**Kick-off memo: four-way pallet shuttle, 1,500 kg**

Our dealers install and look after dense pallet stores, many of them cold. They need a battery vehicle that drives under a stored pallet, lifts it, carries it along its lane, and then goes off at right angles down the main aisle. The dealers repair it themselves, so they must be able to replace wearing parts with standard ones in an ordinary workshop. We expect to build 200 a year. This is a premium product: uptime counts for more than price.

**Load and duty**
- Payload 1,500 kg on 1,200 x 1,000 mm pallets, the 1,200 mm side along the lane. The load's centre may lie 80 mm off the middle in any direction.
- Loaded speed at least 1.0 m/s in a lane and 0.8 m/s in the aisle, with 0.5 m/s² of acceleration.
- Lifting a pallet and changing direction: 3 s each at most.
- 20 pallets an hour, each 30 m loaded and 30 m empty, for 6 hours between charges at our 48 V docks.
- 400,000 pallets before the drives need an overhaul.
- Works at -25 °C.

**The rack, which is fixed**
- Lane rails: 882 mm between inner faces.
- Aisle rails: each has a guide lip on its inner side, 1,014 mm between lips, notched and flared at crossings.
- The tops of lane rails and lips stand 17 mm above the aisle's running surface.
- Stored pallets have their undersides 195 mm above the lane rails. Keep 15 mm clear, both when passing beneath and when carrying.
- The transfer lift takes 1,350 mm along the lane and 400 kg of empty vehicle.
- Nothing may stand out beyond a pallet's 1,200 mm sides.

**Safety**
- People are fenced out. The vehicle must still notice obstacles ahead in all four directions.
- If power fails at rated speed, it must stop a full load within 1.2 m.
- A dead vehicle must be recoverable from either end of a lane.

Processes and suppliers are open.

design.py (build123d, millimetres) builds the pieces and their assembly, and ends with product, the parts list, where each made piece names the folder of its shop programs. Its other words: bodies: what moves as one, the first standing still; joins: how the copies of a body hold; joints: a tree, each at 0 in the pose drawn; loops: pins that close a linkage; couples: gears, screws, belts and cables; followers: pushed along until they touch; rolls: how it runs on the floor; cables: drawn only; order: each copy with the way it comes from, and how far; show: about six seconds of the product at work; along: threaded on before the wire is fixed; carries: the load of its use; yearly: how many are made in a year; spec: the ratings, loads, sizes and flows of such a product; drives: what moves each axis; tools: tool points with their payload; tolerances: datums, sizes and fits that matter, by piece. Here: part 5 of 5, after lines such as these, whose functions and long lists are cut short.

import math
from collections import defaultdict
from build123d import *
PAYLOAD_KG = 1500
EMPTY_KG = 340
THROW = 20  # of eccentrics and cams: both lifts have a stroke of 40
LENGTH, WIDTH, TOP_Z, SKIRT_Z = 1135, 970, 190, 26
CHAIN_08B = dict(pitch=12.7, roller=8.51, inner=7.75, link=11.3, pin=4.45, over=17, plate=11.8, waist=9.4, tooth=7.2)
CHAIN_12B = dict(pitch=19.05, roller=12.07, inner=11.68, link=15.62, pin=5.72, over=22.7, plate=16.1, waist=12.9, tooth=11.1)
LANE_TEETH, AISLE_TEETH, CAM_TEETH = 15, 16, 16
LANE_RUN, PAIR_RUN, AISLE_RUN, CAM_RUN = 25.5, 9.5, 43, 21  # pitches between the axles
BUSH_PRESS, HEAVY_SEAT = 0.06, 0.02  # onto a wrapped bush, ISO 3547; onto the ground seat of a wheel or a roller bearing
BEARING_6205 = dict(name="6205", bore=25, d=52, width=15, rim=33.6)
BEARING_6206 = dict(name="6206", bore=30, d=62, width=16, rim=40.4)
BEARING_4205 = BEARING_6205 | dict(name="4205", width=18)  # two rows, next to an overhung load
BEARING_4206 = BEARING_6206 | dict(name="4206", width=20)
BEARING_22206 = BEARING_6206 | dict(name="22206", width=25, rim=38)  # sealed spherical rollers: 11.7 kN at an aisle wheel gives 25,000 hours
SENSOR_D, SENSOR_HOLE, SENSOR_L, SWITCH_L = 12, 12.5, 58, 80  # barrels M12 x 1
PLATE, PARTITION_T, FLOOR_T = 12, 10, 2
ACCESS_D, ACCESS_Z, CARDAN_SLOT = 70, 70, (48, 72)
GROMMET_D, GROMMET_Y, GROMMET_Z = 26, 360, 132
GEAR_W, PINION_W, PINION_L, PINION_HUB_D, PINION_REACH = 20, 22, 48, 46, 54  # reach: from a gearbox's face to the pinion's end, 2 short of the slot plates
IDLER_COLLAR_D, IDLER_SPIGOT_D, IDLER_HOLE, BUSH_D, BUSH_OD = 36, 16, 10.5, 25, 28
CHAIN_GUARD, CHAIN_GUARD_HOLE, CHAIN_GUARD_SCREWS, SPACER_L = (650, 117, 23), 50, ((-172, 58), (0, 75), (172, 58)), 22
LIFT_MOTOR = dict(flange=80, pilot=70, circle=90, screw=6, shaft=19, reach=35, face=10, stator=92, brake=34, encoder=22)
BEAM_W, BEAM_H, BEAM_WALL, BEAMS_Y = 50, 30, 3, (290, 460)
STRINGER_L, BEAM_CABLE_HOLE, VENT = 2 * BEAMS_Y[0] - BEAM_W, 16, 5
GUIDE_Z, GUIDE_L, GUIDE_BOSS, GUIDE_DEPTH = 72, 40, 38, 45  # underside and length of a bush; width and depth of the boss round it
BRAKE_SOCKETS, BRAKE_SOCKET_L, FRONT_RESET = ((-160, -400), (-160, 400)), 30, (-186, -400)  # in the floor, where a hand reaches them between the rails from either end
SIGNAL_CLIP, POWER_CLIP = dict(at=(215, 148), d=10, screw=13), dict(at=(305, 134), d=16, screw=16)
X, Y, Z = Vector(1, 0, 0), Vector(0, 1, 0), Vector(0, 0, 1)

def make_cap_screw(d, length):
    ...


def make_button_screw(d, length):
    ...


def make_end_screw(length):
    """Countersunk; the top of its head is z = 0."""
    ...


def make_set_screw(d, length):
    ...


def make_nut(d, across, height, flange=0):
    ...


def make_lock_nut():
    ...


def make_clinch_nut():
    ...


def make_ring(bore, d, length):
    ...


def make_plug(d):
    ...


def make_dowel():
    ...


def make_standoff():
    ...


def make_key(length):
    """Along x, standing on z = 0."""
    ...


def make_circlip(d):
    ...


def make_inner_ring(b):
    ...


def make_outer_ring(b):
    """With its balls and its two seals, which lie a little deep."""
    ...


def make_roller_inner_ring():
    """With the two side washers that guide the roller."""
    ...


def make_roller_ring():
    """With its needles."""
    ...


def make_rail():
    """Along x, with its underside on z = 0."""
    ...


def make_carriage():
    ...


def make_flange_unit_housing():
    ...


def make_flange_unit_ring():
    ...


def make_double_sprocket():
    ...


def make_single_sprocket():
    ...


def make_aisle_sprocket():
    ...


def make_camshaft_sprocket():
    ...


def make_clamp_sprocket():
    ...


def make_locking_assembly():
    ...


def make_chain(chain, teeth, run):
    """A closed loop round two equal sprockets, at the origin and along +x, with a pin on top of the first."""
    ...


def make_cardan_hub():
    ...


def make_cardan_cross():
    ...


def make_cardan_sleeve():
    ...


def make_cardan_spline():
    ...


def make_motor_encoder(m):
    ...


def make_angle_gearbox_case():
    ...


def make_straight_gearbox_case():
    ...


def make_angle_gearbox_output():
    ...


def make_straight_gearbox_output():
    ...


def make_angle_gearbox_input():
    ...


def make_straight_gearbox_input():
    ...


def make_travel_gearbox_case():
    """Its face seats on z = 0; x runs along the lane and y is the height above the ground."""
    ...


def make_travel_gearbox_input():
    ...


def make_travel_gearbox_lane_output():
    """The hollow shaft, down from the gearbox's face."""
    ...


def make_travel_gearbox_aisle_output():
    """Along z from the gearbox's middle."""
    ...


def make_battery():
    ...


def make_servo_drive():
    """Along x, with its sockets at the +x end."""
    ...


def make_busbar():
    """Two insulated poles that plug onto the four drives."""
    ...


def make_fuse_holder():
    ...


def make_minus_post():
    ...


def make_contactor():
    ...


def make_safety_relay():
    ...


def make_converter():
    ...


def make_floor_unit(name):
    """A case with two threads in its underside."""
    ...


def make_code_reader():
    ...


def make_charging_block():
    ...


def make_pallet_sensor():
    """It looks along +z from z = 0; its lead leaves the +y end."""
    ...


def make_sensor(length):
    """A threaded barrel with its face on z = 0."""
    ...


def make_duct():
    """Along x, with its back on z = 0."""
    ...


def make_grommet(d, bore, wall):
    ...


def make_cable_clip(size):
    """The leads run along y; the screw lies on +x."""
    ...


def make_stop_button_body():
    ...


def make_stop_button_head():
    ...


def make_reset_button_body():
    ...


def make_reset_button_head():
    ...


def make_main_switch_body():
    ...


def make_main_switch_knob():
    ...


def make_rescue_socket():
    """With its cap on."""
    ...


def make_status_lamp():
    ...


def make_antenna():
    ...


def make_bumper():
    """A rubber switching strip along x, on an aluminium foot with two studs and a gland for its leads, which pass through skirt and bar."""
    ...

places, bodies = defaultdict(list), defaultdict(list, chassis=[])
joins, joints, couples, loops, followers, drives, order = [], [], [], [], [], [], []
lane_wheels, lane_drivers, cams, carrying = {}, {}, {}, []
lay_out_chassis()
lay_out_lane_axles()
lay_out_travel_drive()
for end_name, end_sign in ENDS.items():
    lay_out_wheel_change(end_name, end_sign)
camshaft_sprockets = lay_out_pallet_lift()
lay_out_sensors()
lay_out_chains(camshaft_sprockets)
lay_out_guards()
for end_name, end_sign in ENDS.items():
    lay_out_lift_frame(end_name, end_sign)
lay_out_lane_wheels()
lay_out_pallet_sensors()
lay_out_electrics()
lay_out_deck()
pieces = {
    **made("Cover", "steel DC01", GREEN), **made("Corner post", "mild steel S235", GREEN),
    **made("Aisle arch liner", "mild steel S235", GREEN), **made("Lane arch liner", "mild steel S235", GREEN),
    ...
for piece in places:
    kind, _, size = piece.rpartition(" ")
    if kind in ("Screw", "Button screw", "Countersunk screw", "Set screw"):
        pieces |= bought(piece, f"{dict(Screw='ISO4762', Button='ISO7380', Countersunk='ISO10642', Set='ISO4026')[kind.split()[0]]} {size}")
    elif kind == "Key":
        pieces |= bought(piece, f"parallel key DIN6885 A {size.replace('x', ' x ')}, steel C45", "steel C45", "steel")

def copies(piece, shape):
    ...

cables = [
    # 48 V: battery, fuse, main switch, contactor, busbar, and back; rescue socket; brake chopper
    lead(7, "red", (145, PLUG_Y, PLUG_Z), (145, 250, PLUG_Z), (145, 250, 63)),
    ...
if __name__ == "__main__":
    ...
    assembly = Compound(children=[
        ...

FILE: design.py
        *copies("Lift motor encoder", make_motor_encoder(LIFT_MOTOR)),  # Lift motor encoder
        *copies("Travel gearbox case", make_travel_gearbox_case()),  # Travel gearbox case
        *copies("Travel gearbox input", make_travel_gearbox_input()),  # Travel gearbox input
        *copies("Travel gearbox lane output", make_travel_gearbox_lane_output()),  # Travel gearbox lane output
        *copies("Travel gearbox aisle output", make_travel_gearbox_aisle_output()),  # Travel gearbox aisle output
        *copies("Angle gearbox case", make_angle_gearbox_case()),  # Angle gearbox case
        *copies("Angle gearbox input", make_angle_gearbox_input()),  # Angle gearbox input
        *copies("Angle gearbox output", make_angle_gearbox_output()),  # Angle gearbox output
        *copies("Straight gearbox case", make_straight_gearbox_case()),  # Straight gearbox case
        *copies("Straight gearbox input", make_straight_gearbox_input()),  # Straight gearbox input

        *copies("Straight gearbox output", make_straight_gearbox_output()),  # Straight gearbox output
        *copies("Universal shaft hub", make_cardan_hub()),  # Universal shaft hub
        *copies("Universal shaft cross", make_cardan_cross()),  # Universal shaft cross
        *copies("Universal shaft sleeve", make_cardan_sleeve()),  # Universal shaft sleeve
        *copies("Universal shaft spline", make_cardan_spline()),  # Universal shaft spline
        *copies("Double sprocket", make_double_sprocket()),  # Double sprocket
        *copies("Single sprocket", make_single_sprocket()),  # Single sprocket
        *copies("Aisle sprocket", make_aisle_sprocket()),  # Aisle sprocket
        *copies("Camshaft sprocket", make_camshaft_sprocket()),  # Camshaft sprocket
        *copies("Clamp sprocket", make_clamp_sprocket()),  # Clamp sprocket
        *copies("Locking assembly", make_locking_assembly()),  # Locking assembly
        *copies("Lane chain", make_chain(CHAIN_08B, LANE_TEETH, LANE_RUN)),  # Lane chain
        *copies("Pair chain", make_chain(CHAIN_08B, LANE_TEETH, PAIR_RUN)),  # Pair chain
        *copies("Aisle chain", make_chain(CHAIN_08B, AISLE_TEETH, AISLE_RUN)),  # Aisle chain
        *copies("Camshaft chain", make_chain(CHAIN_12B, CAM_TEETH, CAM_RUN)),  # Camshaft chain
        *copies("Bearing 6205 outer ring", make_outer_ring(BEARING_6205)),  # Bearing 6205 outer ring
        *copies("Bearing 6205 inner ring", make_inner_ring(BEARING_6205)),  # Bearing 6205 inner ring
        *copies("Bearing 6206 outer ring", make_outer_ring(BEARING_6206)),  # Bearing 6206 outer ring
        *copies("Bearing 6206 inner ring", make_inner_ring(BEARING_6206)),  # Bearing 6206 inner ring
        *copies("Bearing 4205 outer ring", make_outer_ring(BEARING_4205)),  # Bearing 4205 outer ring
        *copies("Bearing 4205 inner ring", make_inner_ring(BEARING_4205)),  # Bearing 4205 inner ring
        *copies("Bearing 4206 outer ring", make_outer_ring(BEARING_4206)),  # Bearing 4206 outer ring
        *copies("Bearing 4206 inner ring", make_inner_ring(BEARING_4206)),  # Bearing 4206 inner ring
        *copies("Bearing 22206 outer ring", make_outer_ring(BEARING_22206)),  # Bearing 22206 outer ring
        *copies("Bearing 22206 inner ring", make_inner_ring(BEARING_22206)),  # Bearing 22206 inner ring
        *copies("Flange bearing housing", make_flange_unit_housing()),  # Flange bearing housing
        *copies("Flange bearing inner ring", make_flange_unit_ring()),  # Flange bearing inner ring
        *copies("Guide rail", make_rail()),  # Guide rail
        *copies("Guide carriage", make_carriage()),  # Guide carriage
        *copies("Cam roller inner ring", make_roller_inner_ring()),  # Cam roller inner ring
        *copies("Cam roller ring", make_roller_ring()),  # Cam roller ring
        *copies("Guide roller inner ring", make_roller_inner_ring()),  # Guide roller inner ring
        *copies("Guide roller ring", make_roller_ring()),  # Guide roller ring
        *copies("Idler bush", make_ring(BUSH_D, BUSH_OD + BUSH_PRESS, PINION_W - 2)),  # Idler bush
        *copies("Post bush", make_ring(BUSH_D, BUSH_OD + BUSH_PRESS, GUIDE_L)),  # Post bush
        *copies("Battery", make_battery()),  # Battery
        *copies("Servo drive", make_servo_drive()),  # Servo drive
        *copies("Busbar", make_busbar()),  # Busbar
        *copies("Fuse holder", make_fuse_holder()),  # Fuse holder
        *copies("Minus post", make_minus_post()),  # Minus post
        *copies("Contactor", make_contactor()),  # Contactor
        *copies("Safety relay", make_safety_relay()),  # Safety relay
        *copies("Converter", make_converter()),  # Converter
        *copies("Code reader", make_code_reader()),  # Code reader
        *copies("Charging block", make_charging_block()),  # Charging block
        *copies("Charge fuse", make_floor_unit("Charge fuse")),  # Charge fuse
        *copies("Charge relay", make_floor_unit("Charge relay")),  # Charge relay
        *copies("Precharge unit", make_floor_unit("Precharge unit")),  # Precharge unit
        *copies("Brake chopper", make_floor_unit("Brake chopper")),  # Brake chopper
        *copies("Safety controller", make_floor_unit("Safety controller")),  # Safety controller
        *copies("Brake socket", make_sensor(BRAKE_SOCKET_L)),  # Brake socket
        *copies("Pallet edge sensor", make_pallet_sensor()),  # Pallet edge sensor
        *copies("Pallet gap sensor", make_pallet_sensor()),  # Pallet gap sensor
        *copies("Obstacle laser", make_sensor(SENSOR_L)),  # Obstacle laser
        *copies("Rail sensor", make_sensor(SENSOR_L)),  # Rail sensor
        *copies("Frame switch", make_sensor(SWITCH_L)),  # Frame switch
        *copies("Deck switch", make_sensor(SENSOR_L)),  # Deck switch
        *copies("Stop button body", make_stop_button_body()),  # Stop button body
        *copies("Stop button head", make_stop_button_head()),  # Stop button head
        *copies("Reset button body", make_reset_button_body()),  # Reset button body
        *copies("Reset button head", make_reset_button_head()),  # Reset button head
        *copies("Main switch body", make_main_switch_body()),  # Main switch body
        *copies("Main switch knob", make_main_switch_knob()),  # Main switch knob
        *copies("Rescue socket", make_rescue_socket()),  # Rescue socket
        *copies("Status lamp", make_status_lamp()),  # Status lamp
        *copies("Lamp nut", make_ring(16, 20, 4)),  # Lamp nut
        *copies("Antenna", make_antenna()),  # Antenna
        *copies("Bumper", make_bumper()),  # Bumper
        *copies("Cable duct", make_duct()),  # Cable duct
        *copies("Grommet", make_grommet(GROMMET_D, 21, PARTITION_T)),  # Grommet
        *copies("Beam grommet", make_grommet(BEAM_CABLE_HOLE, 10, BEAM_WALL)),  # Beam grommet
        *copies("Sensor grommet", make_grommet(SENSOR_HOLE, 8, PLATE)),  # Sensor grommet
        *copies("Cable clip", make_cable_clip(SIGNAL_CLIP)),  # Cable clip
        *copies("Power cable clip", make_cable_clip(POWER_CLIP)),  # Power cable clip
        *copies("Circlip 25", make_circlip(25)),  # Circlip 25
        *copies("Circlip 30", make_circlip(30)),  # Circlip 30
        *copies("Flange nut M6", make_nut(6, 10, 6, 14)),  # Flange nut M6
        *copies("Flange nut M10", make_nut(10, 15, 10, 21.8)),  # Flange nut M10
        *copies("Clinch nut", make_clinch_nut()),  # Clinch nut
        *copies("Lock nut", make_lock_nut()),  # Lock nut
        *copies("Dowel", make_dowel()),  # Dowel
        *copies("Spacer", make_ring(5.3, 10, SPACER_L)),  # Spacer
        *copies("Blanking plug", make_plug(SENSOR_HOLE)),  # Blanking plug
        *copies("Large washer", make_ring(8.4, 24, 2)),  # Large washer
        *copies("Access plug", make_plug(ACCESS_D)),  # Access plug
        *copies("Sensor nut", make_nut(SENSOR_D, 17, 4)),  # Sensor nut
        *copies("Panel nut", make_ring(16, 20, 4)),  # Panel nut
        *copies("Standoff", make_standoff()),  # Standoff
        *copies("Key 8x7x32", make_key(32)),  # Key 8x7x32
        *copies("Key 8x7x20", make_key(20)),  # Key 8x7x20
        *copies("Screw M6x12", make_cap_screw(6, 12)),  # Screw M6x12
        *copies("Key 8x7x25", make_key(25)),  # Key 8x7x25
        *copies("Screw M8x20", make_cap_screw(8, 20)),  # Screw M8x20
        *copies("Set screw M5x5", make_set_screw(5, 5)),  # Set screw M5x5
        *copies("Screw M8x40", make_cap_screw(8, 40)),  # Screw M8x40
        *copies("Set screw M6x6", make_set_screw(6, 6)),  # Set screw M6x6
        *copies("Set screw M6x8", make_set_screw(6, 8)),  # Set screw M6x8
        *copies("Countersunk screw M10x25", make_end_screw(25)),  # Countersunk screw M10x25
        *copies("Screw M6x20", make_cap_screw(6, 20)),  # Screw M6x20
        *copies("Countersunk screw M10x80", make_end_screw(80)),  # Countersunk screw M10x80
        *copies("Key 8x7x40", make_key(40)),  # Key 8x7x40
        *copies("Key 8x7x45", make_key(45)),  # Key 8x7x45
        *copies("Key 8x7x50", make_key(50)),  # Key 8x7x50
        *copies("Screw M4x8", make_cap_screw(4, 8)),  # Screw M4x8
        *copies("Screw M8x25", make_cap_screw(8, 25)),  # Screw M8x25
        *copies("Button screw M5x8", make_button_screw(5, 8)),  # Button screw M5x8
        *copies("Screw M6x25", make_cap_screw(6, 25)),  # Screw M6x25
        *copies("Screw M6x16", make_cap_screw(6, 16)),  # Screw M6x16
        *copies("Button screw M5x30", make_button_screw(5, 30)),  # Button screw M5x30
        *copies("Button screw M5x10", make_button_screw(5, 10)),  # Button screw M5x10
        *copies("Screw M4x16", make_cap_screw(4, 16)),  # Screw M4x16
        *copies("Button screw M3x6", make_button_screw(3, 6)),  # Button screw M3x6
        *copies("Button screw M5x12", make_button_screw(5, 12)),  # Button screw M5x12
        *copies("Button screw M5x25", make_button_screw(5, 25)),  # Button screw M5x25
        *copies("Screw M5x12", make_cap_screw(5, 12)),  # Screw M5x12
    ])

product = {
    "name": "Four-way pallet shuttle, 1,500 kg",
    "yearly": 200,
    "pieces": pieces,
    "bodies": bodies,
    "joins": joins,
    "tolerances": {"together": [["End plate", "Left partition"], ["End plate", "Right partition"], ["Side plate", "End plate"], ["Lift frame", "Slot plate"]]},
    "joints": joints,
    "loops": loops,
    "couples": couples,
    "followers": followers,
    "drives": drives,
    "rolls": {"along": X, "wheels": carrying, "driven_by": "front left aisle wheel"},
    "tools": [{"on": "Cover-1", "at": [0, 0, TOP_Z], "payload_kg": PAYLOAD_KG}],
    "carries": [{"on": ["Cover-1"], "newtons": PAYLOAD_KG * 9.81}],
    # Supply rails and leads:
    #   48 V, 30 A (150 A peak): battery, 100 A fuse, main switch, contactor, busbar, four servo drives; back by the minus post, in 16 mm2
    #   Behind the main switch lie the rescue socket, the converter and the precharge unit: off, it leaves nothing fed, and a pack in the socket brings a dead shuttle home
    #   The precharge unit bridges the contactor through 22 ohm (2.4 A) until the drives are full; the brake chopper on the busbar takes what the battery does not
    #   48 V, 25 A: charging contacts, charge relay, 30 A fuse, the battery's charge port; the relay closes only on the dock, so the pads are dead in the rack
    #   24 V, 6 A: converter to controller board and sensors, and by its own lead to the safety relay, which feeds the four brakes (2.2 A)
    #   5 V and 3.3 V: made on the controller board
    #   Each motor has its own drive, with one lead for phases and brake and one for the encoder; the drives hang on the board's CAN bus
    #   The lamp with its buzzer and the coils of contactor, precharge unit and charge relay hang on the board's low-side switches
    #   Lift switches, rail and pallet sensors and the safety relay's state go to optocoupler inputs; battery and code reader to RS-485
    #   The eight lasers, two a face, go to the safety controller as 4 to 20 mA, so a dead laser or a broken lead reads as an obstacle; it compares each pair and sends the distances by CAN
    #   It takes speed and direction from the travel drive: an obstacle within 3 m slows the shuttle to a creep of 0.15 m/s; the stop field is 1.5 m at full speed and shrinks with it
    #   Stop buttons, bumpers and its two safe outputs lie on the safety relay's two channels; the relay drops the drives' safe torque off, the contactor and the brakes' 24 V
    #   The outputs open for an obstacle in the stop field, for too high a speed, and when the board's heartbeat fails
    #   The brake alone, 8 N m, stops the full load from 1.5 m/s in 1.4 m and from the creep in 20 mm; loaded, it runs at 1.2 m/s in a lane and 1 m/s in the aisle
    #   A reset button at each end re-arms the relay through the contactor's mirror contact, so a welded contactor is found
    #   24 V, 0.8 A from outside: a socket at each end releases the travel brake past relay and drive, and the shuttle is towed by its eyes
    "cables": cables,
    "order": order,
    "show": [
        {"move": {"lane travel": 500}, "seconds": 1.5},
        {"move": {"front right eccentric": 90, "rear right eccentric": -90}, "seconds": 1},
        {"move": {"front camshaft": 180}, "seconds": 1},
        {"move": {"front right eccentric": 0, "rear right eccentric": 0}, "seconds": 1},
        {"move": {"lane travel": 0}, "seconds": 1.5},
        {"move": {"front camshaft": 0}, "seconds": 1},
    ],
    "spec": {"size": [None, None, TOP_Z], "grams": EMPTY_KG * 1000, "volts": 48, "run_hours": 6,
             "work": [{"drive": drive["joint"], "by": "motor", "out": out, "travel": 2 * THROW, "newtons": round(9.81 * kg), "rated": 1000 * drive["rated"]}
                      for drive, out, kg in zip(drives[1:], ("front wheel change", "rear wheel change", "pallet lift"), [(PAYLOAD_KG + EMPTY_KG) / 2] * 2 + [PAYLOAD_KG])]},
}
